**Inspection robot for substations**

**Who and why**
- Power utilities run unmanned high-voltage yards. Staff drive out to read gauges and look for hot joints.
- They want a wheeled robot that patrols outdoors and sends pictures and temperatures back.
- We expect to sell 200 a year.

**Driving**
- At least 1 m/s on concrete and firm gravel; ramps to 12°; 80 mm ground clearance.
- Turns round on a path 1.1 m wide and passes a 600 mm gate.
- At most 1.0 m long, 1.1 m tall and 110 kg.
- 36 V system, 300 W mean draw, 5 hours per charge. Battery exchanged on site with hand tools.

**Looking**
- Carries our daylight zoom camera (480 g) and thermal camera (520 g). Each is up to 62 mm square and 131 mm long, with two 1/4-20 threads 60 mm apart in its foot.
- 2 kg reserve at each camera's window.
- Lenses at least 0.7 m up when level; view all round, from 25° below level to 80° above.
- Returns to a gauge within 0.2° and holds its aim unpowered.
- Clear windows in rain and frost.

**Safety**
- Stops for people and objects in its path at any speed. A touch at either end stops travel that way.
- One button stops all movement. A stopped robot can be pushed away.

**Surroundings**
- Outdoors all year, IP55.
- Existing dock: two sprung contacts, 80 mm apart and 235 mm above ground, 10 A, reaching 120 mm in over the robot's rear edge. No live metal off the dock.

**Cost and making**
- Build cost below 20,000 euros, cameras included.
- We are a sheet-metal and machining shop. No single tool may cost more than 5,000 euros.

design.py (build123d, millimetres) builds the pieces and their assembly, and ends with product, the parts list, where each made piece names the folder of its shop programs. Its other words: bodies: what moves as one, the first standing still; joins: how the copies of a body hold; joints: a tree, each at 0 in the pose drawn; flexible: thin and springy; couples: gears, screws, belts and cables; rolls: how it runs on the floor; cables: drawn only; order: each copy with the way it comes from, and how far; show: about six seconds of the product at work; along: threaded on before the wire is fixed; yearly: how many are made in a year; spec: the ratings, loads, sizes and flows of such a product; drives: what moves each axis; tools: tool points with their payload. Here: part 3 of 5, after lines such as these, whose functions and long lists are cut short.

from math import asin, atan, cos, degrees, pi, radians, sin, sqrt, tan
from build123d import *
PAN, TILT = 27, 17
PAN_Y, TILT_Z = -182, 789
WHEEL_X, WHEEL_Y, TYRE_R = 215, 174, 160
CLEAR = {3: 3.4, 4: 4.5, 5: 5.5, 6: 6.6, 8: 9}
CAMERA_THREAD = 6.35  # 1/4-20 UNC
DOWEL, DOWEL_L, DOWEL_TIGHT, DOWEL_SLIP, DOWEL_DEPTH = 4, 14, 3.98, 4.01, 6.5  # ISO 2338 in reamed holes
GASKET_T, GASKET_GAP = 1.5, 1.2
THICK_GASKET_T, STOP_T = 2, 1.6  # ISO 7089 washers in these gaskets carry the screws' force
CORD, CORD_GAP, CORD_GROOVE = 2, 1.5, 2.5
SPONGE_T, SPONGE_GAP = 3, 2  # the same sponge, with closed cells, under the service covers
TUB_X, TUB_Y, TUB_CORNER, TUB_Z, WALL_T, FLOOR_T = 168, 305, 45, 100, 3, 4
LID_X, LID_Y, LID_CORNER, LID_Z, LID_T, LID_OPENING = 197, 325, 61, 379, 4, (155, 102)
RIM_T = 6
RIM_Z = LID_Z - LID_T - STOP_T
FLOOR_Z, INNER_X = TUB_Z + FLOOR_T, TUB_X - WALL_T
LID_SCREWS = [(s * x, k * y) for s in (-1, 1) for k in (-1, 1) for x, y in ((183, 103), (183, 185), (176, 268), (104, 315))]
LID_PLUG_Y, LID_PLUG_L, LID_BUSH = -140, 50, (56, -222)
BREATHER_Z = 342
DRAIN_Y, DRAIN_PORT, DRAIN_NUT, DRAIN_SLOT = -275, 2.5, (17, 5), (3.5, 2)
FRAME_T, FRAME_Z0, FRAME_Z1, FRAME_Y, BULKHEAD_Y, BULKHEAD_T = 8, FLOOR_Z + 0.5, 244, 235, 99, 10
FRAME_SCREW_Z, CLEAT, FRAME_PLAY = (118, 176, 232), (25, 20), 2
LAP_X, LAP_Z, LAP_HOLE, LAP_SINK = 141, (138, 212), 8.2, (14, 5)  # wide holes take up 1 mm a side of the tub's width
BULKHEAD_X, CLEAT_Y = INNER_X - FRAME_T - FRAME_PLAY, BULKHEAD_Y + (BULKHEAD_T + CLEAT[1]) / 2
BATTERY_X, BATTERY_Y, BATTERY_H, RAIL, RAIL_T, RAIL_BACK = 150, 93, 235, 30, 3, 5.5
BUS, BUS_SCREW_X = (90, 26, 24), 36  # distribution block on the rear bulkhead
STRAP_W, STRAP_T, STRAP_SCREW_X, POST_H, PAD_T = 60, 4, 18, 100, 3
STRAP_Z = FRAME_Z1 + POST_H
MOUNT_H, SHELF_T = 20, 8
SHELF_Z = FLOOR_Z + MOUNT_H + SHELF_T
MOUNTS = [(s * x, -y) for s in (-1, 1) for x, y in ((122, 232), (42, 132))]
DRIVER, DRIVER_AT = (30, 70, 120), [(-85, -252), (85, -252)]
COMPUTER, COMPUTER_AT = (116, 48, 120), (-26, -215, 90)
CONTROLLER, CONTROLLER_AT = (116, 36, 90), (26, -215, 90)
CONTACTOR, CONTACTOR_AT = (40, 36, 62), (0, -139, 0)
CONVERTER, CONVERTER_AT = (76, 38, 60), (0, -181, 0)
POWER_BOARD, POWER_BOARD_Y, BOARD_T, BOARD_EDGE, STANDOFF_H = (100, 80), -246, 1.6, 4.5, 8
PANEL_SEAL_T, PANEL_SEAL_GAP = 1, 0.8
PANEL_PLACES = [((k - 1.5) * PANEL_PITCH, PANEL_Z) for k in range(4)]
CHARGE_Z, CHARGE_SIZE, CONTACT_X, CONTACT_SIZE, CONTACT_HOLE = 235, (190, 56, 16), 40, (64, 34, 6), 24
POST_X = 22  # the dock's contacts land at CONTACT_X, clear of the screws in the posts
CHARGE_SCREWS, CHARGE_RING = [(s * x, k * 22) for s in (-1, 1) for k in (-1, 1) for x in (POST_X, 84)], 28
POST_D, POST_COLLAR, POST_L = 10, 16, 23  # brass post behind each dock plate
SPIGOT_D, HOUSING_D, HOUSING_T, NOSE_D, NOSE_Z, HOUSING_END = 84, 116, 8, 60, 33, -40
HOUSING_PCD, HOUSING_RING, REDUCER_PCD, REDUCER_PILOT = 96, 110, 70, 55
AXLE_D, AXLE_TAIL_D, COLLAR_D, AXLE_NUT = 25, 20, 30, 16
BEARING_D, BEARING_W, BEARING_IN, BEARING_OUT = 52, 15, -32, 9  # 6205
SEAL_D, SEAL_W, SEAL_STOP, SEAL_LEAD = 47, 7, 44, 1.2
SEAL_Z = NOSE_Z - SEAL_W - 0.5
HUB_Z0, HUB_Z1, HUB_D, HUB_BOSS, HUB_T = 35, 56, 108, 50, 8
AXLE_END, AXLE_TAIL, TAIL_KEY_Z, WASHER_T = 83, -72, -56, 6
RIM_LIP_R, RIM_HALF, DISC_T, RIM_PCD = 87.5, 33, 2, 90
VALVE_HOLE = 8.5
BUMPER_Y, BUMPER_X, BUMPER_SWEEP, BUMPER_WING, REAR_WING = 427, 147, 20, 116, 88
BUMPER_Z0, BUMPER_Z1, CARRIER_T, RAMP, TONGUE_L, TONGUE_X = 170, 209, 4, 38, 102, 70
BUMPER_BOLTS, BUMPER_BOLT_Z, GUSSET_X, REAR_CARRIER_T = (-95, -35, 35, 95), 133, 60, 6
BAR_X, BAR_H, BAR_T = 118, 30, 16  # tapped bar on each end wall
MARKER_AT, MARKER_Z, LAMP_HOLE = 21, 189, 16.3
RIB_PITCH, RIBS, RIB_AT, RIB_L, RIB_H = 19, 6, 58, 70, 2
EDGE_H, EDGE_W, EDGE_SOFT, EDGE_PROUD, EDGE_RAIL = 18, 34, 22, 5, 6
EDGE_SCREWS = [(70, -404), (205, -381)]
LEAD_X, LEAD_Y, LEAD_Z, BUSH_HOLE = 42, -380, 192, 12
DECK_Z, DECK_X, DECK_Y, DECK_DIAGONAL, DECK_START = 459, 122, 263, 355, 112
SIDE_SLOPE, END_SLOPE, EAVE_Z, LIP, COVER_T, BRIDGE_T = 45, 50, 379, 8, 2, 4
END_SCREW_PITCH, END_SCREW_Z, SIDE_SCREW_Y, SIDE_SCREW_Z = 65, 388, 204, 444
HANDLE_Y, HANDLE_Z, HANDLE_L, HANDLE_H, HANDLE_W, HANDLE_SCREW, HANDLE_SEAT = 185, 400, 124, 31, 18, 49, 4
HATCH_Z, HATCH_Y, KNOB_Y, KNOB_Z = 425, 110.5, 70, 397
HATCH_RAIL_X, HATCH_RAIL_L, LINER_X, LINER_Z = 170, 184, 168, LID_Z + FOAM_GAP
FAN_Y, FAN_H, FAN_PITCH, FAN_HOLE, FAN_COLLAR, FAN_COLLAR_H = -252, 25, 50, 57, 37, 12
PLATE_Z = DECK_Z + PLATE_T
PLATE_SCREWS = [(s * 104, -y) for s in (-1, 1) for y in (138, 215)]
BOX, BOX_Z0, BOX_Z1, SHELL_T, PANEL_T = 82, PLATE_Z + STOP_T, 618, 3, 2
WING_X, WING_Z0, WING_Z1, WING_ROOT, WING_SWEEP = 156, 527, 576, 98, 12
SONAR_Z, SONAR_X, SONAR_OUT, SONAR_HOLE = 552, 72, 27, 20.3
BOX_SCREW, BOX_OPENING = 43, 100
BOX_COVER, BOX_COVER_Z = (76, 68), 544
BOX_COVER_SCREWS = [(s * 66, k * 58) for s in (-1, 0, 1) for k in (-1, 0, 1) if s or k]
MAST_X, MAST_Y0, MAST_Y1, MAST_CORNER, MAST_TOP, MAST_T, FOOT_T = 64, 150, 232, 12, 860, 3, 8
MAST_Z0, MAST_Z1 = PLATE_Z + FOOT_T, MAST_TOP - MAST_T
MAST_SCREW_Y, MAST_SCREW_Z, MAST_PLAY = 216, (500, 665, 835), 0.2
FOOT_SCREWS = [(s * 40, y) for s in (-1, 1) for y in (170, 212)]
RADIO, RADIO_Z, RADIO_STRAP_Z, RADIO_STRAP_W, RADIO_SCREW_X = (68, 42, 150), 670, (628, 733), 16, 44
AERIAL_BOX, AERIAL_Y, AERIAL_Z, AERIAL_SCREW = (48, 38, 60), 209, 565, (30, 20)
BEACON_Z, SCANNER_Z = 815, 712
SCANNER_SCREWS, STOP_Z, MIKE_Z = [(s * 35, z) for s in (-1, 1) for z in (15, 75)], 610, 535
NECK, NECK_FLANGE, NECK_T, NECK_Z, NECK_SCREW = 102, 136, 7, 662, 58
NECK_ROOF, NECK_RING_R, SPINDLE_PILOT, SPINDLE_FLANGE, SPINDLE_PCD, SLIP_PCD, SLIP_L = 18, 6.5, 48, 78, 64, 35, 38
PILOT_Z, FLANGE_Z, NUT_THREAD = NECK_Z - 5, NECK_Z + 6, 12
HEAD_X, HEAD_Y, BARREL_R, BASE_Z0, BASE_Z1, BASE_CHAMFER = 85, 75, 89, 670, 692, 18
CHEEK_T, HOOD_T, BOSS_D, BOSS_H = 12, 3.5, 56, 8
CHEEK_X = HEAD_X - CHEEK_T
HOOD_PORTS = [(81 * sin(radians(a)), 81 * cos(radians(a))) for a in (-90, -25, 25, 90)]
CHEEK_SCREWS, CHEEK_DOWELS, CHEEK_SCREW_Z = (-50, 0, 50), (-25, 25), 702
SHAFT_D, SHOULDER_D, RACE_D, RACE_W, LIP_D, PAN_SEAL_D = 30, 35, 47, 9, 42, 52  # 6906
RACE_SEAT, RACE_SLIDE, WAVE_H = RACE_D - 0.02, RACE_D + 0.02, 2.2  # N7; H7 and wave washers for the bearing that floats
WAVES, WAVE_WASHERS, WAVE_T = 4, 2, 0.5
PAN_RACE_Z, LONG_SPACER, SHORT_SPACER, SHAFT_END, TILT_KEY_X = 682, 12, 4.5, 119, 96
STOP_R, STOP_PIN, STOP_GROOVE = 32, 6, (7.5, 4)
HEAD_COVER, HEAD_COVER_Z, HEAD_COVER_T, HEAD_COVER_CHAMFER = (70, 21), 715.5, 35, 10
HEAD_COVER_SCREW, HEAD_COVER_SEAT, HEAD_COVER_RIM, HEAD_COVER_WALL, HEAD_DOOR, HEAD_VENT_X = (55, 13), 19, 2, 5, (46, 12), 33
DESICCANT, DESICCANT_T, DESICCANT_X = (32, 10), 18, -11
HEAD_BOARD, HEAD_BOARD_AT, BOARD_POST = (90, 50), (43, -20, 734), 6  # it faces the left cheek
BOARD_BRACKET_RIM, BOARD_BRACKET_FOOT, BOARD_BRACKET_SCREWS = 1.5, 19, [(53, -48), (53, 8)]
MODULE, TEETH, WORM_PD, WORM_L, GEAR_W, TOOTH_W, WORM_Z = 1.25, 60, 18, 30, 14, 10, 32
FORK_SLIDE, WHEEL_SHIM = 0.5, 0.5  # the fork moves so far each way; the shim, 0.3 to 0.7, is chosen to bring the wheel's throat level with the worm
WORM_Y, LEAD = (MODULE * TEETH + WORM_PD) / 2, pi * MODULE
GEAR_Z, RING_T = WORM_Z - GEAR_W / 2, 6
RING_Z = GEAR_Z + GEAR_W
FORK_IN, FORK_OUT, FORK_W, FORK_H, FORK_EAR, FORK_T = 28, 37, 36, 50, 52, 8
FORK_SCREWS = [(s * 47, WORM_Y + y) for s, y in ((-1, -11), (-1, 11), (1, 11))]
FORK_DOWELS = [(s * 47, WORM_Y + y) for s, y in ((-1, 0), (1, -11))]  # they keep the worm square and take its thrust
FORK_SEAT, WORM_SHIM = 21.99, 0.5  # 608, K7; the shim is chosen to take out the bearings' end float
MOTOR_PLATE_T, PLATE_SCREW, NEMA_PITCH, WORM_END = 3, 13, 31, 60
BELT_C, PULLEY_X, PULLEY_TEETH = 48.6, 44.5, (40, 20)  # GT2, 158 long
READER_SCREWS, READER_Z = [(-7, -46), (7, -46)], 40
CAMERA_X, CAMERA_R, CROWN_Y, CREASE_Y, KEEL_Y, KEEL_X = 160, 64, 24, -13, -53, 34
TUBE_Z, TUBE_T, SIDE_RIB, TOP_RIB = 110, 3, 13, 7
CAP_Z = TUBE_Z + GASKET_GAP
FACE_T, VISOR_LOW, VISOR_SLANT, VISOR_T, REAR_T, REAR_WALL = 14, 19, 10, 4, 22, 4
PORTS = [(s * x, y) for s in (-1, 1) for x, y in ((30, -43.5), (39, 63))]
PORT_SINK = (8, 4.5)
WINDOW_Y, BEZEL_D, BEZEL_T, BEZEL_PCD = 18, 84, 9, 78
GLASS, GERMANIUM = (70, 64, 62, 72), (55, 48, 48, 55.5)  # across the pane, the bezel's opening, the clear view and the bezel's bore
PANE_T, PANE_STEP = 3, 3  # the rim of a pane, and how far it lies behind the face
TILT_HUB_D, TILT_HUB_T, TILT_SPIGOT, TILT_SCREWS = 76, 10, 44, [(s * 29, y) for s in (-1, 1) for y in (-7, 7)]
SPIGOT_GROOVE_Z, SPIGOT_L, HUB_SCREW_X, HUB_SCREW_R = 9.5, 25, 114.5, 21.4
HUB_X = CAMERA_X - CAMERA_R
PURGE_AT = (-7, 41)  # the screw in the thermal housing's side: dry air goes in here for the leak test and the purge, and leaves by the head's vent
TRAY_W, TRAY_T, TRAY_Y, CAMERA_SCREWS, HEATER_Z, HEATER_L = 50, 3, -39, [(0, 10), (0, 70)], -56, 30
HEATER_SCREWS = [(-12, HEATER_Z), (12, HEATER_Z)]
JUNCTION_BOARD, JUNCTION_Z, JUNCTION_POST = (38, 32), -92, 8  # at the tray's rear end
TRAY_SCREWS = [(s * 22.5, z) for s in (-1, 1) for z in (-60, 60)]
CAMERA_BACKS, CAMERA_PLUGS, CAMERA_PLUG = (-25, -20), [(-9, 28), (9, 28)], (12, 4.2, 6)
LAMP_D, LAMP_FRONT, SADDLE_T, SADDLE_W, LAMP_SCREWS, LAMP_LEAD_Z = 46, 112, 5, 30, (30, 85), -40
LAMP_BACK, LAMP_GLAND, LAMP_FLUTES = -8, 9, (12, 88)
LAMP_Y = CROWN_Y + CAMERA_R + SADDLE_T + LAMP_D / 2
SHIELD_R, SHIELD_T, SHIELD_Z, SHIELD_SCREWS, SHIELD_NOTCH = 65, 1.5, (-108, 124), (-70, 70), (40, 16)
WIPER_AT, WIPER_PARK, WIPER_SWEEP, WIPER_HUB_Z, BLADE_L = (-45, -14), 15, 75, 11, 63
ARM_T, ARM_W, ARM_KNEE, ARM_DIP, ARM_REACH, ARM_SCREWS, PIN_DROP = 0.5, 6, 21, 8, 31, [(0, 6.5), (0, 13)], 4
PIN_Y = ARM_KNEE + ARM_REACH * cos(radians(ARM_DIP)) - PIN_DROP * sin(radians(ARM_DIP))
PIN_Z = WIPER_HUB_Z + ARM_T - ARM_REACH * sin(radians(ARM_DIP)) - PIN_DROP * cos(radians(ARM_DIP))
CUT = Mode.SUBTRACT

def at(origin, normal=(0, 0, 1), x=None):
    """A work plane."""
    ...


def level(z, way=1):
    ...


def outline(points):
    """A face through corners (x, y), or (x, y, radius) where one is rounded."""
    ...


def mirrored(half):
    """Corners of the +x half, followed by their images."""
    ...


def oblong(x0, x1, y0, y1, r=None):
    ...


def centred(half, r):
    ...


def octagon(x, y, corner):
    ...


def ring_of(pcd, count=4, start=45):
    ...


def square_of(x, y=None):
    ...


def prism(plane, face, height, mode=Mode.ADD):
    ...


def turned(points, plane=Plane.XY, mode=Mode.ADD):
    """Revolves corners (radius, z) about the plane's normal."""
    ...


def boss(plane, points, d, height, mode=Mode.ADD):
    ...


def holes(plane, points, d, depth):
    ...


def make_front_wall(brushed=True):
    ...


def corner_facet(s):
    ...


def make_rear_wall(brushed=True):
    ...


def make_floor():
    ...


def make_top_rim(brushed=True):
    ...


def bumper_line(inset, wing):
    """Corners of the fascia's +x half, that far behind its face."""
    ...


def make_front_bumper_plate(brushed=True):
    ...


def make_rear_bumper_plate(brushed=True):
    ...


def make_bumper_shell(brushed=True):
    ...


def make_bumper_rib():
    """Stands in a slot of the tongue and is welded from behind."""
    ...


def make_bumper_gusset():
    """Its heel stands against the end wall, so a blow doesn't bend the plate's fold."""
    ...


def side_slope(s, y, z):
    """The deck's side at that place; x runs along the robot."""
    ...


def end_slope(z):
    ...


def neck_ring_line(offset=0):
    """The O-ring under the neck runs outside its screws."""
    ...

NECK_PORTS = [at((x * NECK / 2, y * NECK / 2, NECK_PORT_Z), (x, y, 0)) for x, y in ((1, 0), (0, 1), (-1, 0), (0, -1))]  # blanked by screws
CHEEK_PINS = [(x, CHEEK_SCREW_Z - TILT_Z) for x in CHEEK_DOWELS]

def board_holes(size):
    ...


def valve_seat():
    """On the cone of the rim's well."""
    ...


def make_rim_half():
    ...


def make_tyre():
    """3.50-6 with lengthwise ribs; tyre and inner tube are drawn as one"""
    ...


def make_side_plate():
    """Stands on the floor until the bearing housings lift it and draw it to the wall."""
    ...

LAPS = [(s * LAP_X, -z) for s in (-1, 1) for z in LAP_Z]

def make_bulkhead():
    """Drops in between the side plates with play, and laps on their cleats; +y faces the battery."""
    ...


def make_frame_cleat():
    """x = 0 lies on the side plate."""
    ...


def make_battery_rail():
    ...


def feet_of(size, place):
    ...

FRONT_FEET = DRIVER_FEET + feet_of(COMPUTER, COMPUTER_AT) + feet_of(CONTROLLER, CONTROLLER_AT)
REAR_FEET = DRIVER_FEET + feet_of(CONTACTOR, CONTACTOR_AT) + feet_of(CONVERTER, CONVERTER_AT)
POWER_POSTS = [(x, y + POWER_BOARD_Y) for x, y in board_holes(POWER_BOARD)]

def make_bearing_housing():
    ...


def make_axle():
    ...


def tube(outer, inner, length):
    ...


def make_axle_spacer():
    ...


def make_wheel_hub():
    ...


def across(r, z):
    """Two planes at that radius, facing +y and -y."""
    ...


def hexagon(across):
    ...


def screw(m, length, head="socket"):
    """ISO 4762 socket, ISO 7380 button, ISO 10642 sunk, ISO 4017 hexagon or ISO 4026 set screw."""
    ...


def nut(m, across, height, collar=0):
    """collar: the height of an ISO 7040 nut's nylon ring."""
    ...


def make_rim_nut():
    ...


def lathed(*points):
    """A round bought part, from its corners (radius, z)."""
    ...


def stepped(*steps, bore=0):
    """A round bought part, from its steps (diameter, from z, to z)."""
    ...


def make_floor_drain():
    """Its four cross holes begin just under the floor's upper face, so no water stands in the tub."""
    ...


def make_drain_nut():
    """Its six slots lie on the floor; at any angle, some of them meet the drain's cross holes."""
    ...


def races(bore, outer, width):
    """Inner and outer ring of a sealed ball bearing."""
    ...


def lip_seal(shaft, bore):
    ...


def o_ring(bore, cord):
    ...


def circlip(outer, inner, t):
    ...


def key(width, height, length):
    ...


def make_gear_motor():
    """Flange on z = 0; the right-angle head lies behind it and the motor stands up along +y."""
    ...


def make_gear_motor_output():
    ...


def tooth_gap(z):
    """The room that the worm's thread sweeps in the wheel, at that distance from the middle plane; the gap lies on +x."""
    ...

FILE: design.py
def make_worm_wheel():
    """A stock wheel with a throat, about its middle plane: it wraps the worm and touches it along a line, at 130 MPa under 9 N m."""
    with BuildPart() as p:
        bore, rim, w, t = SHAFT_D / 2 + 0.005, MODULE * (TEETH / 2 + 1.5), GEAR_W / 2, TOOTH_W / 2
        turned([(bore, -w), (24, -w), (26, -t), (rim, -t), (rim, t), (26, t), (24, w), (bore, w)])
        Torus(WORM_Y, WORM_PD / 2 - MODULE, mode=CUT)
        gap = Solid.make_loft([tooth_gap((t + 0.1) * k / 2) for k in range(-2, 3)])
        add([Rot(0, 0, k * 360 / TEETH) * gap for k in range(TEETH)], mode=CUT)
        prism(level(-w), oblong(0, SHAFT_D / 2 + 3.3, -4, 4), GEAR_W, CUT)  # DIN 6885, P9
    return p.part


def make_wave_washer():
    """At its working height. Two lie nested, crest in crest: they hold the tilt shaft against the right bearing,
    and so the wheel's throat level with its worm, when a bump throws the housings sideways."""
    with BuildPart() as p:
        t, count = WAVE_T, 8 * WAVES
        sections = [Rot(0, 0, a) * (Plane.XZ * oblong(19.6, 23.3, z, z + t)) for a, z in
                    ((k * 360 / count, (WAVE_H - WAVE_WASHERS * t) * (1 + cos(2 * pi * WAVES * k / count)) / 2) for k in range(count + 1))]
        loft(sections[:count // 2 + 1], ruled=True)
        loft(sections[count // 2:], ruled=True)
    return p.part


def make_ring_terminal():
    """The lead leaves along +x."""
    with BuildPart() as p:
        boss(level(0), [(0, 0)], 12, 1)
        prism(level(0), oblong(0, 14, -2.8, 2.8), 1)
        boss(at((13, 0, 2.8), (1, 0, 0)), [(0, 0)], 6.7, 13.5)
        holes(level(1), [(0, 0)], 6.4, 1)
    return p.part


def make_distribution_block():
    """Its two ears lie on the bulkhead; the plus terminals are the upper row."""
    with BuildPart() as p:
        w, d, h = BUS
        prism(level(0), oblong(-w / 2, w / 2, 7, 7 + d, 2), h)
        for s in (-1, 1):
            prism(level(0), oblong(s * (BUS_SCREW_X - 6), s * (BUS_SCREW_X + 6), -4.5, 10, 2), 3)
        holes(level(3), [(-BUS_SCREW_X, 0), (BUS_SCREW_X, 0)], CLEAR[4], 3)
        holes(at((0, 7 + d, 0), (0, 1, 0)), [(x, -z) for x in (-20, 0, 20) for z in (6, h - 6)], 6, 4)
    return p.part


def make_lid_plug():
    with BuildPart() as p:
        add(stepped((29, 6, 24), (25, 24, LID_PLUG_L)))
        boss(level(6), [(0, 0)], 23, 12, CUT)
    return p.part


def make_camera_plug():
    """Small enough to pass a port and the bore of the tilt shaft; the cut corner keys it."""
    with BuildPart() as p:
        prism(level(CAMERA_PLUG[2] / 2), plug_outline(), -CAMERA_PLUG[2])
    return p.part


def plug_outline(grip=0):
    x, y = CAMERA_PLUG[0] / 2 - grip, CAMERA_PLUG[1] / 2
    return outline([(-x, -y), (x, -y), (x, y - 1), (x - 1, y), (-x, y)])


def make_battery():
    with BuildPart() as p:
        prism(level(0), oblong(-BATTERY_X, BATTERY_X, -BATTERY_Y, BATTERY_Y, 6), BATTERY_H)
        chamfer(p.edges().group_by(Axis.Z)[0], 3)
        prism(level(BATTERY_H), oblong(70, 110, 40, 76, 2), 16)  # keyed socket
    return p.part


def module(size):
    """An electronic unit with two feet, cooling fins and a row of plugs on top."""
    w, d, h = size
    with BuildPart() as p:
        prism(level(0), oblong(-w / 2, w / 2, -d / 2, d / 2, 2), h - 8)
        prism(level(0), oblong(-w / 2 - 11, w / 2 + 11, -12, 12, 3), 2)
        prism(level(h - 8), oblong(4 - w / 2, w / 2 - 4, 6 - d / 2, d / 2 - 6), 8)
        for k in (-1, 0, 1):
            prism(level(20), oblong(k * w / 4 - 1.5, k * w / 4 + 1.5, -d / 2, 4 - d / 2), h - 40, CUT)
        holes(level(2), feet_of(size, (0, 0)), CLEAR[4], 2)
    return p.part


def make_rubber_mount():
    """Tapped below, with its stud on top; plates and rubber are drawn as one"""
    with BuildPart() as p:
        boss(level(0), [(0, 0)], 20, MOUNT_H)
        boss(level(MOUNT_H), [(0, 0)], 6, 18)
        boss(level(0), [(0, 0)], 6, 6, CUT)
    return p.part


def make_fan():
    """It blows along -z. Drawn without blades and filter mat"""
    with BuildPart() as p:
        prism(level(0), oblong(-30, 30, -30, 30, 4), FAN_H)
        holes(level(FAN_H), [(0, 0)], FAN_HOLE, FAN_H)
        for d in (50, 40):  # rings of the guard
            boss(level(FAN_H), [(0, 0)], d, -2)
            holes(level(FAN_H), [(0, 0)], d - 3, 2)
        boss(level(FAN_H), [(0, 0)], 28, 2 - FAN_H)
        for turn in (0, 90):
            prism(level(FAN_H).rotated((0, 0, turn)), oblong(-29, 29, -2, 2), -3)
        holes(level(FAN_H), square_of(FAN_PITCH / 2), CLEAR[4], FAN_H)
    return p.part


def contact_edge(wing, side):
    """Hangs under z = 0. The rail stands upright behind the soft profile and takes the screws, so the edge switches when pushed from ahead."""
    with BuildPart() as p:
        front, rear = bumper_line(-EDGE_PROUD, wing), bumper_line(EDGE_W - EDGE_PROUD, wing)
        corners = [(1, front[0][1]), (*front[0], 20), (*front[1], 4), rear[1], rear[0], (1, rear[0][1])]
        screws = [(side * x, y) for x, y in EDGE_SCREWS]
        prism(level(0), outline([(side * c[0], *c[1:]) for c in corners]), -EDGE_H)
        near, far = (bumper_line(EDGE_SOFT - EDGE_PROUD - gap, wing + 1) for gap in (1, 0))
        prism(level(-EDGE_H), outline([(side * x, y) for x, y in ((0, near[0][1]), *near, *far[::-1], (0, far[0][1]))]), 3, CUT)  # seam between profile and rail
        holes(level(0), screws, CLEAR[4], EDGE_RAIL)
        holes(level(-EDGE_RAIL), screws, 9, EDGE_H)
    return p.part


def grommet(t):
    """Snaps into a sheet of that thickness; the skin that closes round its leads is left off"""
    return stepped((BUSH_HOLE + 2.4, -t - 1.5, -t), (BUSH_HOLE + 1, -t, 0), (17, 0, 3), bore=8)


def make_sonar_bezel():
    """Its barb catches behind the panel."""
    return lathed((9, -10), (9.7, -10), (SONAR_HOLE / 2 + 0.4, -PANEL_T - 1), (SONAR_HOLE / 2 + 0.4, -PANEL_T), (10, -PANEL_T), (10, 0), (12.5, 0), (12.5, 1.5), (9, 1.5))


def make_star_knob():
    with BuildPart() as p:
        boss(level(0), [(0, 0)], 6, -10)
        boss(level(0), [(0, 0)], 12, 10)
        boss(level(10), [(0, 0)], 32, 11)
        boss(level(10), ring_of(40, 7), 12, 11, CUT)
    return p.part


def make_radio():
    with BuildPart() as p:
        w, d, h = RADIO
        prism(Plane.XZ.offset(-h / 2), oblong(-w / 2, w / 2, 0, d, 4), h)
        low, high = (z - RADIO_Z + s * (RADIO_STRAP_W / 2 + 0.2) for z, s in zip(RADIO_STRAP_Z, (1, -1)))
        prism(level(d), oblong(6 - w / 2, w / 2 - 6, low, high, 2), 1.5)  # lies between the straps
    return p.part

def make_scanner():
    """Stands against z = 0 and looks along +z; y is up."""
    with BuildPart() as p:
        up = at((0, 0, 0), (0, 1, 0))
        prism(up, outline(mirrored([(51, 0), (51, -116, 48)])), 92)
        prism(up, oblong(-36, 36, -30, 0), 160)
        prism(up.offset(150), outline(mirrored([(36, 0), (36, -103, 34)])), 12)
        holes(level(0, -1), [(x, -y) for x, y in SCANNER_SCREWS], 5, 9)
    return p.part


def make_slip_ring():
    with BuildPart() as p:
        add(stepped((22, -SLIP_L, -2.5), (44, -2.5, 0)))
        holes(level(0), [(0, 0)], 8.1, 20)
        holes(level(-6), [(0, 0)], 14.1, 14.1)
        holes(level(0), ring_of(SLIP_PCD, 3, 0), CLEAR[3], 2.5)
    return p.part


def make_stepper():
    """NEMA 17, drawn without its leads"""
    with BuildPart() as p:
        prism(level(0), outline(octagon(21.15, 21.15, 4.5)), -40)
        boss(level(0), [(0, 0)], 22, 2)
        holes(level(2), [(0, 0)], 5.1, 32)
        holes(level(0), square_of(NEMA_PITCH / 2), 3, 4.5)
    return p.part


def make_stepper_shaft():
    with BuildPart() as p:
        boss(level(-30), [(0, 0)], 5, 54)
        prism(level(9), oblong(2, 3, -3, 3), 15, CUT)
    return p.part


def pulley_r(teeth):
    return teeth / pi - 0.254  # GT2


def pulley(teeth, bore, flange, hub, m):
    """Its grooves are left off"""
    with BuildPart() as p:
        add(stepped((flange, 0, 1), (2 * pulley_r(teeth), 1, 8), (flange, 8, 9), (hub - 0.02, 9, 16), bore=bore))
        for x, y in ((1, 0), (0, 1)):
            holes(at((x * hub / 2, y * hub / 2, 12.5), (x, y, 0)), [(0, 0)], m, hub / 2)
    return p.part


def belt_loop(back):
    big, small = (pulley_r(n) + back for n in PULLEY_TEETH)
    lean = (big - small) / BELT_C
    with BuildSketch() as loop:
        Circle(big)
        with Locations((0, BELT_C)):
            Circle(small)
        add(outline(mirrored([(big * sqrt(1 - lean ** 2), big * lean), (small * sqrt(1 - lean ** 2), BELT_C + small * lean)])))
    return loop.face()


def make_belt():
    with BuildPart() as p:
        prism(level(0), belt_loop(0.8), 6)
        prism(level(0), belt_loop(0), 6, CUT)
    return p.part


def make_reader():
    with BuildPart() as p:
        prism(level(0), oblong(-12, 12, -51, -26, 1.5), 8)
        holes(level(8), READER_SCREWS, CLEAR[3], 8)
    return p.part


def make_lock_nut():
    with BuildPart() as p:
        add(stepped((44, 0, 7), (39, 7, 10.9), bore=SHAFT_D))
        for turn in range(0, 360, 90):
            prism(Plane.XY.rotated((0, 0, turn)), oblong(20, 24, -2.5, 2.5), 7, CUT)
    return p.part


def make_v_ring():
    """Stretched on the tilt hub; its lip runs on the cheek."""
    r, lip = TILT_HUB_D / 2 - 0.3, HEAD_X + CAMERA_R - CAMERA_X - 0.3
    return lathed((r, -2), (r + 4, -2), (r + 6, -7.5), (r + 1.5, -8.3), (r + 6, lip + 0.9), (r + 5.6, lip), (r, -8.8))


def make_neck_ring():
    with BuildPart() as p:
        path = neck_ring_line().outer_wire()
        with BuildSketch(Plane(path @ 0, z_dir=path % 0)):
            Circle(CORD / 2)
        sweep(path=path)
    return p.part


def camera(side, lens_d, back, front):
    """A camera block with its lens and a foot that stands on the tray."""
    with BuildPart() as p:
        seat, y = TRAY_Y + TRAY_T, WINDOW_Y
        prism(level(back), oblong(-side / 2, side / 2, y - side / 2, y + side / 2, 5), front - back)
        boss(level(front), [(0, y)], lens_d, TUBE_Z - 4 - front)
        prism(level(0), oblong(-17, 17, seat, y - side / 2), 80)
        holes(at((0, seat, 0), (0, -1, 0)), CAMERA_SCREWS, CAMERA_THREAD, 9)
        for socket in CAMERA_PLUGS:
            prism(at((*socket, back)), plug_outline(0.04), CAMERA_PLUG[2] / 2, CUT)  # friction lock
    return p.part


def make_glass_window():
    """Its middle stands flush with the bezel, so that the wiper runs over both."""
    return stepped((GLASS[0], 0, PANE_T), (GLASS[2], PANE_T, PANE_T + PANE_STEP))


def make_desiccant():
    with BuildPart() as p:
        prism(level(0), centred(DESICCANT, 3), DESICCANT_T)
    return p.part


def make_heater():
    with BuildPart() as p:
        seat = TRAY_Y + TRAY_T
        prism(level(HEATER_Z - HEATER_L / 2), oblong(-20, 20, seat, seat + 48, 2), HEATER_L)
        holes(level(HEATER_Z + HEATER_L / 2), [(0, seat + 28)], 34, 10)
        holes(at((0, seat, 0), (0, -1, 0)), HEATER_SCREWS, 4, 7)
    return p.part


def make_lamp():
    with BuildPart() as p:
        r = LAMP_D / 2
        tail, (start, end) = LAMP_BACK - LAMP_GLAND, LAMP_FLUTES
        turned([(0, tail), (5, tail), (7, tail + 3), (7, LAMP_BACK), (r - 4, LAMP_BACK), (r, LAMP_BACK + 4), (r, LAMP_FRONT), (r - 3, LAMP_FRONT), (r - 3, LAMP_FRONT - 4), (0, LAMP_FRONT - 4)])
        boss(level(start), ring_of(LAMP_D + 2, 18, -30)[:13], 5, end - start, CUT)  # cooling flutes
        for z in (start - 5, end + 4):  # seams of the end caps
            turned([(r - 0.6, z), (r + 1, z), (r + 1, z + 1), (r - 0.6, z + 1)], mode=CUT)
        holes(at((0, -r, 0), (0, -1, 0)), [(0, z) for z in LAMP_SCREWS], 4, 10)
    return p.part


def make_lamp_lens():
    with BuildPart() as p:
        boss(level(0), [(0, 0)], LAMP_D - 6, 1.5)
        boss(level(1.5), ring_of(20, 3, 30), 16, 1.5)
    return p.part


def make_wiper_blade():
    """About its middle, where it rocks on the clip's pin; the lip gives 0.1 on the glass."""
    with BuildPart() as p:
        prism(Plane.XZ.offset(-BLADE_L / 2), outline(mirrored([(0.4, -0.1), (2, 2), (2, PIN_Z + 1.5)])), BLADE_L)
        holes(at((2, 0, PIN_Z), (1, 0, 0)), [(0, 0)], 1.6, 4)
    return p.part


def make_blade_clip():
    """Crimped on the arm's tip, whose top is z = 0."""
    with BuildPart() as p:
        prism(level(1), centred((4, 3.5), 0.5), -PIN_DROP - 2.8)
        prism(level(0), oblong(-ARM_W / 2, ARM_W / 2, -4, 4), -ARM_T, CUT)
        prism(level(-1.4), oblong(-2.1, 2.1, -4, 4), -PIN_DROP - 1, CUT)
        boss(at((-3, 0, -PIN_DROP), (1, 0, 0)), [(0, 0)], 1.5, 6)
    return p.part


def standoff(length, m=3, across=5.5):
    with BuildPart() as p:
        prism(level(0), hexagon(across), length)
        boss(level(0), [(0, 0)], m, -2 * m)
        holes(level(length), [(0, 0)], m, 2 * m)
    return p.part

# ======== Where the copies stand ========

def on(plane, points=((0, 0),), z=0):
    """Places on a work plane or in a frame."""
    frame = plane.location if isinstance(plane, Plane) else plane
    return [frame * Pos(x, y, z) for x, y in points]


def each(frames, places):
    return [f * p for f in frames for p in (places if isinstance(places, list) else [places])]


def up(z):
    return Pos(0, 0, z)


def down(z):
    """A place at that height, turned over."""
    return Pos(0, 0, z) * Rot(180, 0, 0)


def key_at(radius, z):
    return at((radius, 0, z), (1, 0, 0), (0, 0, 1)).location


SIDES, HERE = (-1, 1), Location()
ENDS = FRONT, REAR = HERE, Rot(0, 0, 180)
DRIVES = [at((s * TUB_X, k * WHEEL_Y, TYRE_R), (s, 0, 0), (0, s, 0)).location for k in SIDES for s in SIDES]
WHEELS = each(DRIVES, up(WHEEL_X - TUB_X))
COLUMN = Pos(0, PAN_Y, 0)
PANNED = COLUMN * Rot(0, 0, PAN)
TILTED = PANNED * up(TILT_Z) * Rot(-TILT, 0, 0)
SHAFT = TILTED * at((0, 0, 0), (1, 0, 0), (0, 0, 1)).location
CHEEKS = [PANNED * at((s * CHEEK_X, 0, TILT_Z), (-s, 0, 0), (0, -s, 0)).location for s in SIDES]
LENSES = DAY, HEAT = [TILTED * at((s * CAMERA_X, 0, 0), (0, -1, 0)).location for s in SIDES]
TILT_HUBS = [TILTED * at((s * HUB_X, 0, 0), (s, 0, 0), (0, 0, 1)).location for s in SIDES]
UNITS = [PANNED * up(BASE_Z1), CHEEKS[0] * Rot(0, 0, 90)]
GEARS = [COLUMN * up(BASE_Z1), SHAFT * up(-CHEEK_X)]
WORM_ENDS = each(UNITS, at((0, WORM_Y, WORM_Z), (1, 0, 0)).location)
WORMS = [w * Rot(0, 0, 180 + TEETH * (180 / TEETH - 90 - angle)) for w, angle in zip(WORM_ENDS, (PAN, TILT))]
MOTORS = each(WORM_ENDS, Pos(0, BELT_C, FORK_OUT))
FACES = each(LENSES, up(CAP_Z + FACE_T))
WINDOWS = each(FACES, Pos(0, WINDOW_Y, 0))
PANES, PANE_GASKETS = each(WINDOWS, up(-PANE_STEP - PANE_T)), [up(-GASKET_GAP), up(PANE_T)]
WIPER = FACES[0] * Pos(*WIPER_AT, 0) * Rot(0, 0, -WIPER_PARK)
CROWN = at((0, CROWN_Y + CAMERA_R, 0), (0, 1, 0), (0, 0, 1))
BACK_WALL = at((0, TUB_Y, 0), (0, 1, 0), (-1, 0, 0))
MAST_FRONT, MAST_BACK = at((0, MAST_Y0, 0), (0, -1, 0)), at((0, MAST_Y1, 0), (0, 1, 0), (-1, 0, 0))
MAST_SIDES = [at((s * MAST_X, 0, 0), (s, 0, 0), (0, s, 0)).location for s in SIDES]
AERIAL_BOXES = [side * Pos(s * AERIAL_Y, AERIAL_Z, 0) for s, side in zip(SIDES, MAST_SIDES)]
AERIALS = [Pos(s * (MAST_X + AERIAL_BOX[0] / 2), AERIAL_Y, AERIAL_Z + AERIAL_BOX[2] / 2) for s in SIDES]
HANDLES = each(ENDS, [side_slope(s, -HANDLE_Y, HANDLE_Z).location for s in SIDES])
GRIPS = [Pos(s * HANDLE_SCREW, 0, 0) for s in SIDES]
BOARD_SEAT = PANNED * at(HEAD_BOARD_AT, (1, 0, 0)).location * up(BOARD_POST - PANEL_T)
JUNCTIONS = each(LENSES, at((0, TRAY_Y + JUNCTION_POST, JUNCTION_Z), (0, 1, 0)).location)
BREATHERS = [at((s * TUB_X, 0, BREATHER_Z), (s, 0, 0)).location for s in SIDES]
SONARS = each([COLUMN], [p for s in SIDES for p in (at((s * SONAR_X, -BOX, SONAR_Z), (0, -1, 0)).location,
                                                   Pos(s * WING_ROOT, -BOX, SONAR_Z) * Rot(0, 0, s * WING_SWEEP) * Pos(s * SONAR_OUT, 0, 0) * Rot(90, 0, 0))])
PANEL_PARTS, CHARGER = on(BACK_WALL, PANEL_PLACES), on(BACK_WALL, [(0, CHARGE_Z)])[0]
CONTACTS = on(CHARGER, [(s * POST_X, 0) for s in SIDES], CHARGE_SIZE[2] + 1)
STOP_BUTTON, SMALL_PARTS = on(MAST_BACK, [(0, STOP_Z)]), on(MAST_FRONT, [(0, BEACON_Z)]) + on(MAST_BACK, [(0, MIKE_Z)])
EDGES = [FRONT * up(BUMPER_Z0 - CARRIER_T), REAR * up(BUMPER_Z0 - REAR_CARRIER_T)]
BARS = each(ENDS, at((0, -TUB_Y, BUMPER_BOLT_Z), (0, -1, 0)).location)
MAST_SCREWS = [p for s, side in zip(SIDES, MAST_SIDES) for p in on(side, [(s * MAST_SCREW_Y, z) for z in MAST_SCREW_Z])]
RADIO_FEET = on(MAST_FRONT, [(s * RADIO_SCREW_X, z) for s in SIDES for z in RADIO_STRAP_Z])
BRACKET_FEET = [p for s, box in zip(SIDES, AERIAL_BOXES) for p in on(box, [(-s * AERIAL_SCREW[0], k * AERIAL_SCREW[1]) for k in SIDES])]
QUARTER = Rot(0, 0, 90)
MARKERS = [Pos(s * BUMPER_X, -BUMPER_Y, MARKER_Z) * Rot(0, 0, s * BUMPER_SWEEP) * Pos(s * MARKER_AT, 0, 0) * Rot(90, 0, 0) for s in SIDES]
UNDER_TRAY = at((0, TRAY_Y, 0), (0, -1, 0))
CORNER_PARTS = [REAR * corner_facet(s).location for s in SIDES]
DRAINS = each(ENDS, Pos(0, DRAIN_Y, 0) * down(TUB_Z))
LAP_SEATS = each(ENDS, on(at((0, BULKHEAD_T / 2 - BULKHEAD_Y, 0), (0, 1, 0)), LAPS, -LAP_SINK[1]))
BUS_SEAT = Pos(0, BULKHEAD_Y, FRAME_Z1)
LUGS = each(CONTACTS, down(-CONTACT_SIZE[2] - POST_L) * Rot(0, 0, -90))
LID_SOCKETS = each(ENDS, Pos(0, LID_PLUG_Y, 0) * down(LID_Z - LID_T))
TONGUE = Pos(0, -BUMPER_Y, BUMPER_Z1) * Rot(RAMP, 0, 0)
BOX_DOOR_SEAT = COLUMN * at((0, BOX, BOX_COVER_Z), (0, 1, 0)).location
HEAD_DOOR_SEAT = PANNED * at((0, HEAD_Y, HEAD_COVER_Z), (0, 1, 0)).location
ARM = WIPER * up(WIPER_HUB_Z)


def shelved(end, place):
    return [end * Pos(*place[:2], SHELF_Z) * Rot(0, 0, (*place, 0)[2])]


PLACES = {
    # tub and frame
    "Floor": [up(TUB_Z)], "Front wall": [FRONT], "Rear wall": [REAR], "Top rim": [up(RIM_Z)],
    "Battery rail": each(ENDS, at((-BATTERY_X - RAIL_BACK - 1, 0, FLOOR_Z), (0, -1, 0)).location),
    "Side plate": each(ENDS, at((INNER_X, 0, 0), (1, 0, 0)).location),
    "Bulkhead": each(ENDS, Pos(0, -BULKHEAD_Y, 0)),
    "Frame cleat": each(ENDS, [Pos(INNER_X - FRAME_T, s * CLEAT_Y, 0) for s in SIDES]), "Lap washer": LAP_SEATS, "Lap screw": each(LAP_SEATS, up(STOP_T)),
    "Frame screw": each(ENDS, on(at((INNER_X, 0, 0), (1, 0, 0)), [(s * CLEAT_Y, z) for s in SIDES for z in FRAME_SCREW_Z])),
    "Breather": BREATHERS, "Breather nut": each(BREATHERS, down(-WALL_T)), "Floor drain": DRAINS, "Drain nut": each(DRAINS, down(-FLOOR_T)),
    # wheel drives
    "Bearing housing": DRIVES, "Housing O-ring": each(DRIVES, up(CORD_GAP / 2)),
    "Housing screw": each(DRIVES, on(HERE, ring_of(HOUSING_PCD), HOUSING_T)),
    "Reducer screw": each(DRIVES, on(HERE, ring_of(REDUCER_PCD), HOUSING_T)),
    "Axle bearing inner": each(DRIVES, [up(BEARING_OUT), up(BEARING_IN)]), "Axle bearing outer": each(DRIVES, [up(BEARING_OUT), up(BEARING_IN)]),
    "Axle spacer": each(DRIVES, up(BEARING_IN + BEARING_W)),
    "Housing circlip": each(DRIVES, down(BEARING_IN)), "Axle circlip": each(DRIVES, down(BEARING_IN)),
    "Axle seal": each(DRIVES, down(SEAL_Z + SEAL_W)), "Axle": DRIVES,
    "Reducer key": each(DRIVES, key_at(AXLE_TAIL_D / 2 - 3.5, TAIL_KEY_Z)), "Hub key": each(DRIVES, key_at(AXLE_D / 2 - 4, (HUB_Z0 + HUB_Z1 - 1) / 2)),
    "Gear motor": each(DRIVES, up(HOUSING_END)), "Gear motor output": each(DRIVES, up(HOUSING_END)),
    "Wheel hub": DRIVES, "Axle washer": each(DRIVES, up(HUB_Z1)), "Axle nut": each(DRIVES, up(HUB_Z1 + WASHER_T)),
    "Rim half": each(WHEELS, [HERE, down(0)]), "Tyre": WHEELS, "Tyre valve": each(WHEELS, valve_seat().location),
    "Rim nut": each(WHEELS, on(HERE, ring_of(RIM_PCD), DISC_T)), "Wheel bolt": each(each(WHEELS, on(HERE, ring_of(RIM_PCD))), down(-DISC_T - HUB_T)),
    # bumpers
    "Front bumper plate": [FRONT], "Rear bumper plate": [REAR], "Bumper shell": [FRONT], "Bumper gusset": [Pos(s * GUSSET_X, 0, 0) for s in SIDES],
    "Bumper rib": [TONGUE * at(((k - (RIBS - 1) / 2) * RIB_PITCH, RIB_AT, 0), (1, 0, 0)).location for k in range(RIBS)],
    "Bumper bar": BARS, "Bumper bolt": [p for bar, t in zip(BARS, (CARRIER_T, REAR_CARRIER_T)) for p in on(bar, [(x, 0) for x in BUMPER_BOLTS], BAR_T + t)],
    "Front left edge": EDGES[:1], "Front right edge": EDGES[:1], "Rear left edge": EDGES[1:], "Rear right edge": EDGES[1:],
    "Front plate bush": on(FRONT, [(s * LEAD_X, LEAD_Y) for s in SIDES], BUMPER_Z0), "Rear plate bush": on(REAR, [(s * LEAD_X, LEAD_Y) for s in SIDES], BUMPER_Z0),
    "Wall bush": each(ENDS, on(at((0, -TUB_Y, LEAD_Z), (0, -1, 0)), [(s * LEAD_X, 0) for s in SIDES]))
    + [box * Pos(-s * 8, 0, 0) for s, box in zip(SIDES, AERIAL_BOXES)] + [at((s * (GUSSET_X + WALL_T / 2), LEAD_Y, LEAD_Z), (s, 0, 0)).location for s in SIDES],
    "Edge screw": each(EDGES, [Pos(*p, 0) * down(-EDGE_RAIL) for p in mirrored(EDGE_SCREWS)]),
    "Marker lamp": MARKERS,
    # supply and electronics
    "Battery": [up(FLOOR_Z + RAIL_T)], "Battery strap": [up(STRAP_Z)], "Battery pad": [up(STRAP_Z)],
    "Strap post": on(HERE, square_of(STRAP_SCREW_X, BULKHEAD_Y), FRAME_Z1), "Strap screw": on(HERE, square_of(STRAP_SCREW_X, BULKHEAD_Y), STRAP_Z + STRAP_T),
    "Rubber mount": each(ENDS, on(HERE, MOUNTS, FLOOR_Z)), "Floor seal": each(ENDS, on(HERE, MOUNTS, TUB_Z - 1)),
    "Floor screw": each(ENDS, [Pos(*p, 0) * down(TUB_Z - 1) for p in MOUNTS]),
    "Front shelf": [up(SHELF_Z)], "Rear shelf": [REAR * up(SHELF_Z)], "Shelf nut": each(ENDS, on(HERE, MOUNTS, SHELF_Z)),
    "Servo driver": [p for end in ENDS for place in DRIVER_AT for p in shelved(end, place)],
    "Computer": shelved(FRONT, COMPUTER_AT), "Motion controller": shelved(FRONT, CONTROLLER_AT),
    "Contactor": shelved(REAR, CONTACTOR_AT), "Converter": shelved(REAR, CONVERTER_AT),
    "Module screw": on(FRONT, FRONT_FEET, SHELF_Z + 2) + on(REAR, REAR_FEET, SHELF_Z + 2),
    "Power board": [REAR * Pos(0, POWER_BOARD_Y, SHELF_Z + STANDOFF_H)], "Head board": [BOARD_SEAT], "Junction board": JUNCTIONS,
    "Board standoff": on(REAR, POWER_POSTS, SHELF_Z), "Bracket standoff": on(BOARD_SEAT, board_holes(HEAD_BOARD), -BOARD_POST),
    "Board bracket": [PANNED], "Board bracket screw": on(PANNED, BOARD_BRACKET_SCREWS, BASE_Z1 + PANEL_T),
    "Tray standoff": each(JUNCTIONS, on(HERE, board_holes(JUNCTION_BOARD), -JUNCTION_POST)), "Junction screw": each(JUNCTIONS, on(HERE, board_holes(JUNCTION_BOARD), BOARD_T)),
    "Board screw": on(REAR, POWER_POSTS, SHELF_Z + STANDOFF_H + BOARD_T) + on(BOARD_SEAT, board_holes(HEAD_BOARD), BOARD_T),
    **{name: [seat * up(PANEL_SEAL_GAP)] for name, seat in zip(("Charging socket", "Main fuse", "Control fuse", "Key switch", "Reset button", "Brake release"), PANEL_PARTS + CORNER_PARTS)},
    "Panel seal": PANEL_PARTS + CORNER_PARTS, "Panel nut": each(PANEL_PARTS + STOP_BUTTON + CORNER_PARTS, down(-WALL_T)),
    "Distribution block": [BUS_SEAT], "Distribution screw": on(BUS_SEAT, [(s * BUS_SCREW_X, 0) for s in SIDES], 3),
    "Charging block": [CHARGER], "Block O-ring": on(CHARGER, [(s * POST_X, 0) for s in SIDES], CORD_GAP / 2), "Charging contact": [CONTACTS[0] * Rot(0, 0, 180), CONTACTS[1]], "Contact screw": CONTACTS,
    "Contact post": each(CONTACTS, up(-CONTACT_SIZE[2])), "Contact lug": LUGS, "Contact washer": each(LUGS, up(1)), "Contact nut": each(LUGS, up(1 + STOP_T)),
    "Block screw": each(on(CHARGER, CHARGE_SCREWS), down(-WALL_T)),
    # deck
    "Lid gasket": [up(RIM_Z)], "Bay lid": [HERE], "Deck bridge": list(ENDS), "Fan collar": each(ENDS, Pos(0, FAN_Y, LID_Z)), "Fan cowl": each(ENDS, up(LID_Z)),
    "Lid washer": on(HERE, LID_SCREWS, RIM_Z), "Lid nut": on(HERE, LID_SCREWS, LID_Z), "Lid screw": each(on(HERE, LID_SCREWS), down(RIM_Z - RIM_T)),
    "Clinch nut": [p for end in ENDS for p in each(on(end, PLATE_SCREWS, DECK_Z), down(-COVER_T - BRIDGE_T))]
    + each(each(HANDLES, GRIPS), down(-COVER_T - BRIDGE_T)) + each(on(COLUMN, square_of(NECK_SCREW)), down(BOX_Z1 - SHELL_T)),
    "Fan": [Pos(0, FAN_Y, LID_Z - LID_T - FAN_H), Pos(0, -FAN_Y, 0) * down(LID_Z - LID_T)],  # the front one blows in; the rear one is turned over and blows out
    "Fan screw": each(ENDS, [Pos(x, y + FAN_Y, 0) * down(LID_Z - LID_T - FAN_H) for x, y in square_of(FAN_PITCH / 2)]),
    "Lid socket": LID_SOCKETS, "Lid plug": LID_SOCKETS, "Lid bush": each(ENDS, Pos(*LID_BUSH, LID_Z)),
    "Deck bush": [COLUMN * up(BOX_Z0 + SHELL_T), REAR * COLUMN * up(MAST_Z0)], "Deck cover": list(ENDS),
    "End screw": each(ENDS, on(end_slope(END_SCREW_Z), [(k * END_SCREW_PITCH, 0) for k in (-1, 0, 1)])),
    "Side screw": each(ENDS, [side_slope(s, -SIDE_SCREW_Y, SIDE_SCREW_Z).location for s in SIDES]),
    "Handle": HANDLES, "Handle screw": each(each(HANDLES, GRIPS), up(HANDLE_SEAT)),
    "Front deck plate": [up(PLATE_Z)], "Rear deck plate": [REAR * up(PLATE_Z)], "Deck plate screw": each(ENDS, on(HERE, PLATE_SCREWS, PLATE_Z)),
    "Hatch rail": list(ENDS), "Hatch": [HERE], "Hatch liner": [HERE], "Hatch seal": [up(LINER_Z)],
    "Star knob": [side_slope(s, k * KNOB_Y, KNOB_Z).location for s in SIDES for k in SIDES],
    # sensor box
    "Box bottom": [COLUMN], "Box top": [COLUMN], "Box front": [COLUMN], "Box back": [COLUMN], "Box pad": [COLUMN * up(PLATE_Z)],
    "Box washer": on(COLUMN, square_of(BOX_SCREW), PLATE_Z), "Box screw": on(COLUMN, square_of(BOX_SCREW), BOX_Z0 + SHELL_T), "Sonar bezel": SONARS, "Sonar head": SONARS,
    "Box cover": [BOX_DOOR_SEAT * up(SPONGE_GAP)], "Cover gasket": [BOX_DOOR_SEAT], "Cover screw": on(BOX_DOOR_SEAT, BOX_COVER_SCREWS, SPONGE_GAP + SHELL_T),
    "Cover standoff": on(BOX_DOOR_SEAT, BOX_COVER_SCREWS, -PANEL_T),
    # mast
    "Mast shell": [HERE], "Mast back": [HERE], "Mast foot": [up(PLATE_Z)], "Mast cap": [up(MAST_Z1)],
    "Foot screw": [Pos(*p, 0) * down(DECK_Z) for p in FOOT_SCREWS],
    "Mast screw": MAST_SCREWS, "Mast back nut": each(MAST_SCREWS, down(-2 * MAST_T - MAST_PLAY)), "Mast nut": each(RADIO_FEET + BRACKET_FEET, down(-MAST_T)),
    "Radio": on(MAST_FRONT, [(0, RADIO_Z)]), "Radio strap": on(MAST_FRONT, [(0, z) for z in RADIO_STRAP_Z]),
    "Radio screw": each(RADIO_FEET, up(1.5)),
    "Right aerial bracket": AERIAL_BOXES[:1], "Left aerial bracket": AERIAL_BOXES[1:], "Aerial": AERIALS, "Aerial nut": each(AERIALS, down(-COVER_T)),
    "Bracket screw": each(BRACKET_FEET, up(COVER_T)),
    "Scanner": on(MAST_BACK, [(0, SCANNER_Z)]), "Scanner optics": [Pos(0, MAST_Y1 + 68, SCANNER_Z + 92)],
    "Scanner screw": each(on(MAST_BACK, [(x, SCANNER_Z + z) for x, z in SCANNER_SCREWS]), down(-MAST_T)),
    "Stop button": STOP_BUTTON, "Stop button head": STOP_BUTTON, "Status lamp": SMALL_PARTS[:1], "Microphone": SMALL_PARTS[1:],
    "Lamp nut": each(SMALL_PARTS, down(-MAST_T)) + each(MARKERS, down(-COVER_T)),
    # neck and pan bearing
    "Neck": [COLUMN * up(BOX_Z1)], "Neck screw": on(COLUMN, square_of(NECK_SCREW), BOX_Z1 + NECK_T), "Spindle": [COLUMN],
    "Port screw": [COLUMN * up(BOX_Z1) * port.location for port in NECK_PORTS],
    "Spindle screw": on(COLUMN, ring_of(SPINDLE_PCD), FLANGE_Z), "Neck O-ring": [COLUMN * up(BOX_Z1 + CORD_GAP / 2)], "Spindle O-ring": [COLUMN * up(NECK_Z - CORD_GAP / 2)],
    "Slip ring": [COLUMN * up(PILOT_Z)], "Slip ring rotor": [PANNED * up(PILOT_Z)], "Slip ring O-ring": [COLUMN * up(PILOT_Z + CORD_GAP / 2)],
    "Slip ring screw": each(on(COLUMN, ring_of(SLIP_PCD, 3, 0)), down(PILOT_Z - 2.5)),
    "Head base": [PANNED], "Pan seal": [PANNED * up(BASE_Z0 + 0.5)], "Pan circlip": [PANNED * down(PAN_RACE_Z)],
    "Head bearing outer": each([PANNED], [up(PAN_RACE_Z), up(PAN_RACE_Z + RACE_W + LONG_SPACER)]) + each(CHEEKS, up(BOSS_H - RACE_W)),
    "Head bearing inner": each([COLUMN], [up(PAN_RACE_Z), up(PAN_RACE_Z + RACE_W + LONG_SPACER)]) + each(CHEEKS, up(BOSS_H - RACE_W)),
    "Long spacer": [COLUMN * up(PAN_RACE_Z + RACE_W), GEARS[1] * up(BOSS_H)], "Short spacer": each(GEARS, up(GEAR_Z - WHEEL_SHIM - SHORT_SPACER)),
    "Wheel shim": each(GEARS, up(GEAR_Z - WHEEL_SHIM)),
    "Lock nut": [GEARS[0] * up(RING_Z + RING_T)], "Wave washer": [CHEEKS[1] * up(BOSS_H - RACE_W - WAVE_H + k * WAVE_T) for k in range(WAVE_WASHERS)],
    # worm drives: pan first, then tilt
    "Worm wheel": each(GEARS, up(WORM_Z)), "Wheel key": each(GEARS, key_at(SHAFT_D / 2 - 4, WORM_Z)), "Encoder ring": each(GEARS, up(RING_Z)),
    "Worm fork": UNITS, "Fork screw": each(UNITS, on(HERE, FORK_SCREWS, FORK_T)), "Worm": WORMS,
    "Fork dowel": each(UNITS, on(HERE, FORK_DOWELS, FORK_T - DOWEL_L)), "Worm shim": each(WORM_ENDS, up(FORK_OUT - WORM_SHIM)),
    "Worm bearing inner": each(WORM_ENDS, [up(-FORK_IN - 7), up(FORK_OUT - WORM_SHIM - 7)]), "Worm bearing outer": each(WORM_ENDS, [up(-FORK_IN - 7), up(FORK_OUT - WORM_SHIM - 7)]),
    "Motor plate": each(WORM_ENDS, up(FORK_OUT)), "Motor plate screw": each(WORM_ENDS, on(HERE, square_of(PLATE_SCREW), FORK_OUT + MOTOR_PLATE_T)),
    "Stepper": MOTORS, "Stepper shaft": MOTORS, "Stepper screw": each(MOTORS, on(HERE, square_of(NEMA_PITCH / 2), MOTOR_PLATE_T)),
    "Worm pulley": each(WORMS, QUARTER.inverse() * up(PULLEY_X)), "Motor pulley": each(MOTORS, up(PULLEY_X - FORK_OUT)), "Belt": each(WORM_ENDS, up(PULLEY_X + 1.5)),
    "Worm pulley screw": each(WORMS, [key_at(8.5, PULLEY_X + 12.5), QUARTER.inverse() * key_at(9, PULLEY_X + 12.5)]),
    "Motor pulley screw": each(MOTORS, [key_at(7, PULLEY_X - FORK_OUT + 12.5), QUARTER * key_at(7.5, PULLEY_X - FORK_OUT + 12.5)]),
    "Encoder reader": each(UNITS, up(READER_Z)), "Reader post": each(UNITS, on(HERE, READER_SCREWS)),
    "Reader screw": each(UNITS, on(HERE, READER_SCREWS, READER_Z + 8)),
    # head body and tilt shaft
    "Right cheek": CHEEKS[:1], "Left cheek": CHEEKS[1:], "Hood": [CHEEKS[0] * up(CHEEK_X)], "Tilt seal": each(CHEEKS, up(0.5 - CHEEK_T)),
    "Base gasket": each([PANNED * up(BASE_Z1)], list(ENDS)), "Hood gasket": CHEEKS, "Cheek dowel": each(CHEEKS, on(HERE, CHEEK_PINS, GASKET_GAP - 5)),

    "Cheek screw": each(CHEEKS, [Pos(x, CHEEK_SCREW_Z - TILT_Z, 0) * down(-CHEEK_T) for x in CHEEK_SCREWS]),
    "Hood screw": each(CHEEKS, [Pos(*p, 0) * down(-CHEEK_T) for p in HOOD_PORTS]),
    "Head cover": [HEAD_DOOR_SEAT], "Head cover gasket": [HEAD_DOOR_SEAT], "Head cover screw": on(HEAD_DOOR_SEAT, square_of(*HEAD_COVER_SCREW), HEAD_COVER_SEAT),
    "Head cover nut": each(on(HEAD_DOOR_SEAT, square_of(*HEAD_COVER_SCREW)), down(-HOOD_T)), "Head vent": on(HEAD_DOOR_SEAT, [(HEAD_VENT_X, 0)], HEAD_COVER_T),
    "Desiccant": each(LENSES, Pos(0, CROWN_Y, REAR_WALL - REAR_T - CAP_Z)) + [HEAD_DOOR_SEAT * Pos(DESICCANT_X, 0, 0) * down(HEAD_COVER_T - HEAD_COVER_WALL)],
    "Purge screw": each([HEAT], on(at((CAMERA_R, 0, 0), (1, 0, 0)), [PURGE_AT])),
    "Tilt shaft": [SHAFT], "Tilt key": [SHAFT * key_at(SHAFT_D / 2 - 4, s * TILT_KEY_X) for s in SIDES], "Tilt hub": TILT_HUBS,
    "Tilt hub screw": each(TILT_HUBS, [Pos(y, x, 0) * down(-TILT_HUB_T) for x, y in TILT_SCREWS]),
    "Shaft screw": each(TILT_HUBS, [plane.location for plane in across(HUB_SCREW_R, HUB_SCREW_X - HUB_X)]),
    "Stop pin": each(TILT_HUBS, Pos(-STOP_R, 0, -TILT_HUB_T - 4)), "V-ring": TILT_HUBS, "Hub O-ring": each(TILT_HUBS, up(SPIGOT_GROOVE_Z + CORD_GROOVE / 2)),
    # camera housings: daylight first, then thermal
    "Daylight tube": [DAY], "Thermal tube": [HEAT], "Daylight cap": [DAY * up(CAP_Z)], "Thermal cap": [HEAT * up(CAP_Z)], "Rear cap": each(LENSES, up(-CAP_Z)),
    "Cap gasket": each(LENSES, [up(TUBE_Z), up(-TUBE_Z - GASKET_T)]),
    "Front cap screw": each(FACES, on(HERE, PORTS, -PORT_SINK[1])), "Rear cap screw": each(LENSES, [Pos(*p, 0) * down(10 - CAP_Z - REAR_T) for p in PORTS]),
    "Daylight bezel": WINDOWS[:1], "Thermal bezel": WINDOWS[1:], "Glass gasket": each(PANES[:1], PANE_GASKETS), "Germanium gasket": each(PANES[1:], PANE_GASKETS),
    "Bezel screw": each(WINDOWS, [Pos(*p, 0) * down(-FACE_T) for p in ring_of(BEZEL_PCD)]),
    "Glass window": PANES[:1], "Germanium window": PANES[1:],
    "Camera tray": each(LENSES, at((0, TRAY_Y, 0), (0, 1, 0)).location), "Zoom camera": [DAY], "Thermal camera": [HEAT], "Heater": LENSES,
    "Camera screw": each(LENSES, on(UNDER_TRAY, CAMERA_SCREWS)), "Heater screw": each(LENSES, on(UNDER_TRAY, HEATER_SCREWS)),
    "Tray screw": each(LENSES, on(UNDER_TRAY, TRAY_SCREWS, 12)), "Camera plug": [p for lens, back in zip(LENSES, CAMERA_BACKS) for p in on(lens, CAMERA_PLUGS, back)],
    "Lamp saddle": [DAY], "Spot lamp": [DAY * Pos(0, LAMP_Y, 0)], "Spot lamp lens": [DAY * Pos(0, LAMP_Y, LAMP_FRONT - 4)],
    "Lamp screw": each([DAY], each(on(CROWN, [(z, 0) for z in LAMP_SCREWS]), down(-TOP_RIB))), "Lead bush": each([DAY], on(CROWN, [(LAMP_LEAD_Z, 0)])),
    "Sunshield": [HEAT * Pos(0, CROWN_Y, 0)], "Shield washer": each([HEAT], on(CROWN, [(z, 0) for z in SHIELD_SCREWS])),
    "Shield screw": each([HEAT], on(CROWN, [(z, 0) for z in SHIELD_SCREWS], SHIELD_R + SHIELD_T - CAMERA_R)),
    "Wiper motor": [WIPER], "Wiper shaft": [WIPER], "Wiper hub": [ARM], "Wiper screw": [WIPER * key_at(6, 4.5)], "Wiper arm": [ARM], "Arm screw": on(ARM, ARM_SCREWS, ARM_T),
    "Blade clip": [ARM * Pos(0, ARM_KNEE, ARM_T) * Rot(-ARM_DIP, 0, 0) * Pos(0, ARM_REACH, 0)], "Wiper blade": [WIPER * Pos(0, PIN_Y, 0)],
}


def copies(name, part):
    return [place * part for place in PLACES[name]]


if __name__ == "__main__":
    assembly = Compound(children=[
        *copies("Floor", make_floor()),  # Floor
        *copies("Front wall", make_front_wall()),  # Front wall
        *copies("Rear wall", make_rear_wall()),  # Rear wall
        *copies("Top rim", make_top_rim()),  # Top rim
        *copies("Battery rail", make_battery_rail()),  # Battery rail
        *copies("Side plate", make_side_plate()),  # Side plate
        *copies("Bulkhead", make_bulkhead()),  # Bulkhead
        *copies("Frame cleat", make_frame_cleat()),  # Frame cleat
        *copies("Lap washer", tube(12, 6.4, STOP_T)),  # Lap washer
        *copies("Lap screw", screw(6, 20, "button")),  # Lap screw
        *copies("Frame screw", screw(5, 20, "sunk")),  # Frame screw
        *copies("Breather", stepped((12, -9, 0), (16, 0, 5))),  # Breather
        *copies("Breather nut", nut(12, 15, 3)),  # Breather nut
        *copies("Floor drain", make_floor_drain()),  # Floor drain
        *copies("Drain nut", make_drain_nut()),  # Drain nut
        *copies("Bearing housing", make_bearing_housing()),  # Bearing housing
        *copies("Housing O-ring", o_ring(HOUSING_RING, CORD)),  # Housing O-ring
        *copies("Housing screw", screw(6, 20)),  # Housing screw
        *copies("Reducer screw", screw(5, 60)),  # Reducer screw
        *copies("Axle bearing inner", races(AXLE_D, BEARING_D, BEARING_W)[0]),  # Axle bearing inner
        *copies("Axle bearing outer", races(AXLE_D, BEARING_D, BEARING_W)[1]),  # Axle bearing outer
        *copies("Axle spacer", make_axle_spacer()),  # Axle spacer
        *copies("Housing circlip", circlip(55, 46.5, 2)),  # Housing circlip
        *copies("Axle circlip", circlip(31, 23.9, 1.2)),  # Axle circlip
        *copies("Axle seal", lip_seal(COLLAR_D, SEAL_D)),  # Axle seal
        *copies("Axle", make_axle()),  # Axle
        *copies("Reducer key", key(6, 6, 25)),  # Reducer key
        *copies("Hub key", key(8, 7, 16)),  # Hub key
        *copies("Gear motor", make_gear_motor()),  # Gear motor
        *copies("Gear motor output", make_gear_motor_output()),  # Gear motor output
        *copies("Wheel hub", make_wheel_hub()),  # Wheel hub
        *copies("Axle washer", tube(40, 17, WASHER_T)),  # Axle washer
        *copies("Axle nut", nut(16, 24, 14.8, 4.8)),  # Axle nut
        *copies("Rim half", make_rim_half()),  # Rim half
        *copies("Tyre", make_tyre()),  # Tyre
        *copies("Tyre valve", stepped((VALVE_HOLE + 0.3, -DISC_T, 2), (6, 2, 15), (8, 15, 24))),  # Tyre valve
        *copies("Rim nut", make_rim_nut()),  # Rim nut
        *copies("Wheel bolt", screw(8, 20, "hexagon")),  # Wheel bolt
        *copies("Front bumper plate", make_front_bumper_plate()),  # Front bumper plate
        *copies("Rear bumper plate", make_rear_bumper_plate()),  # Rear bumper plate
        *copies("Bumper shell", make_bumper_shell()),  # Bumper shell
        *copies("Bumper rib", make_bumper_rib()),  # Bumper rib
        *copies("Bumper gusset", make_bumper_gusset()),  # Bumper gusset
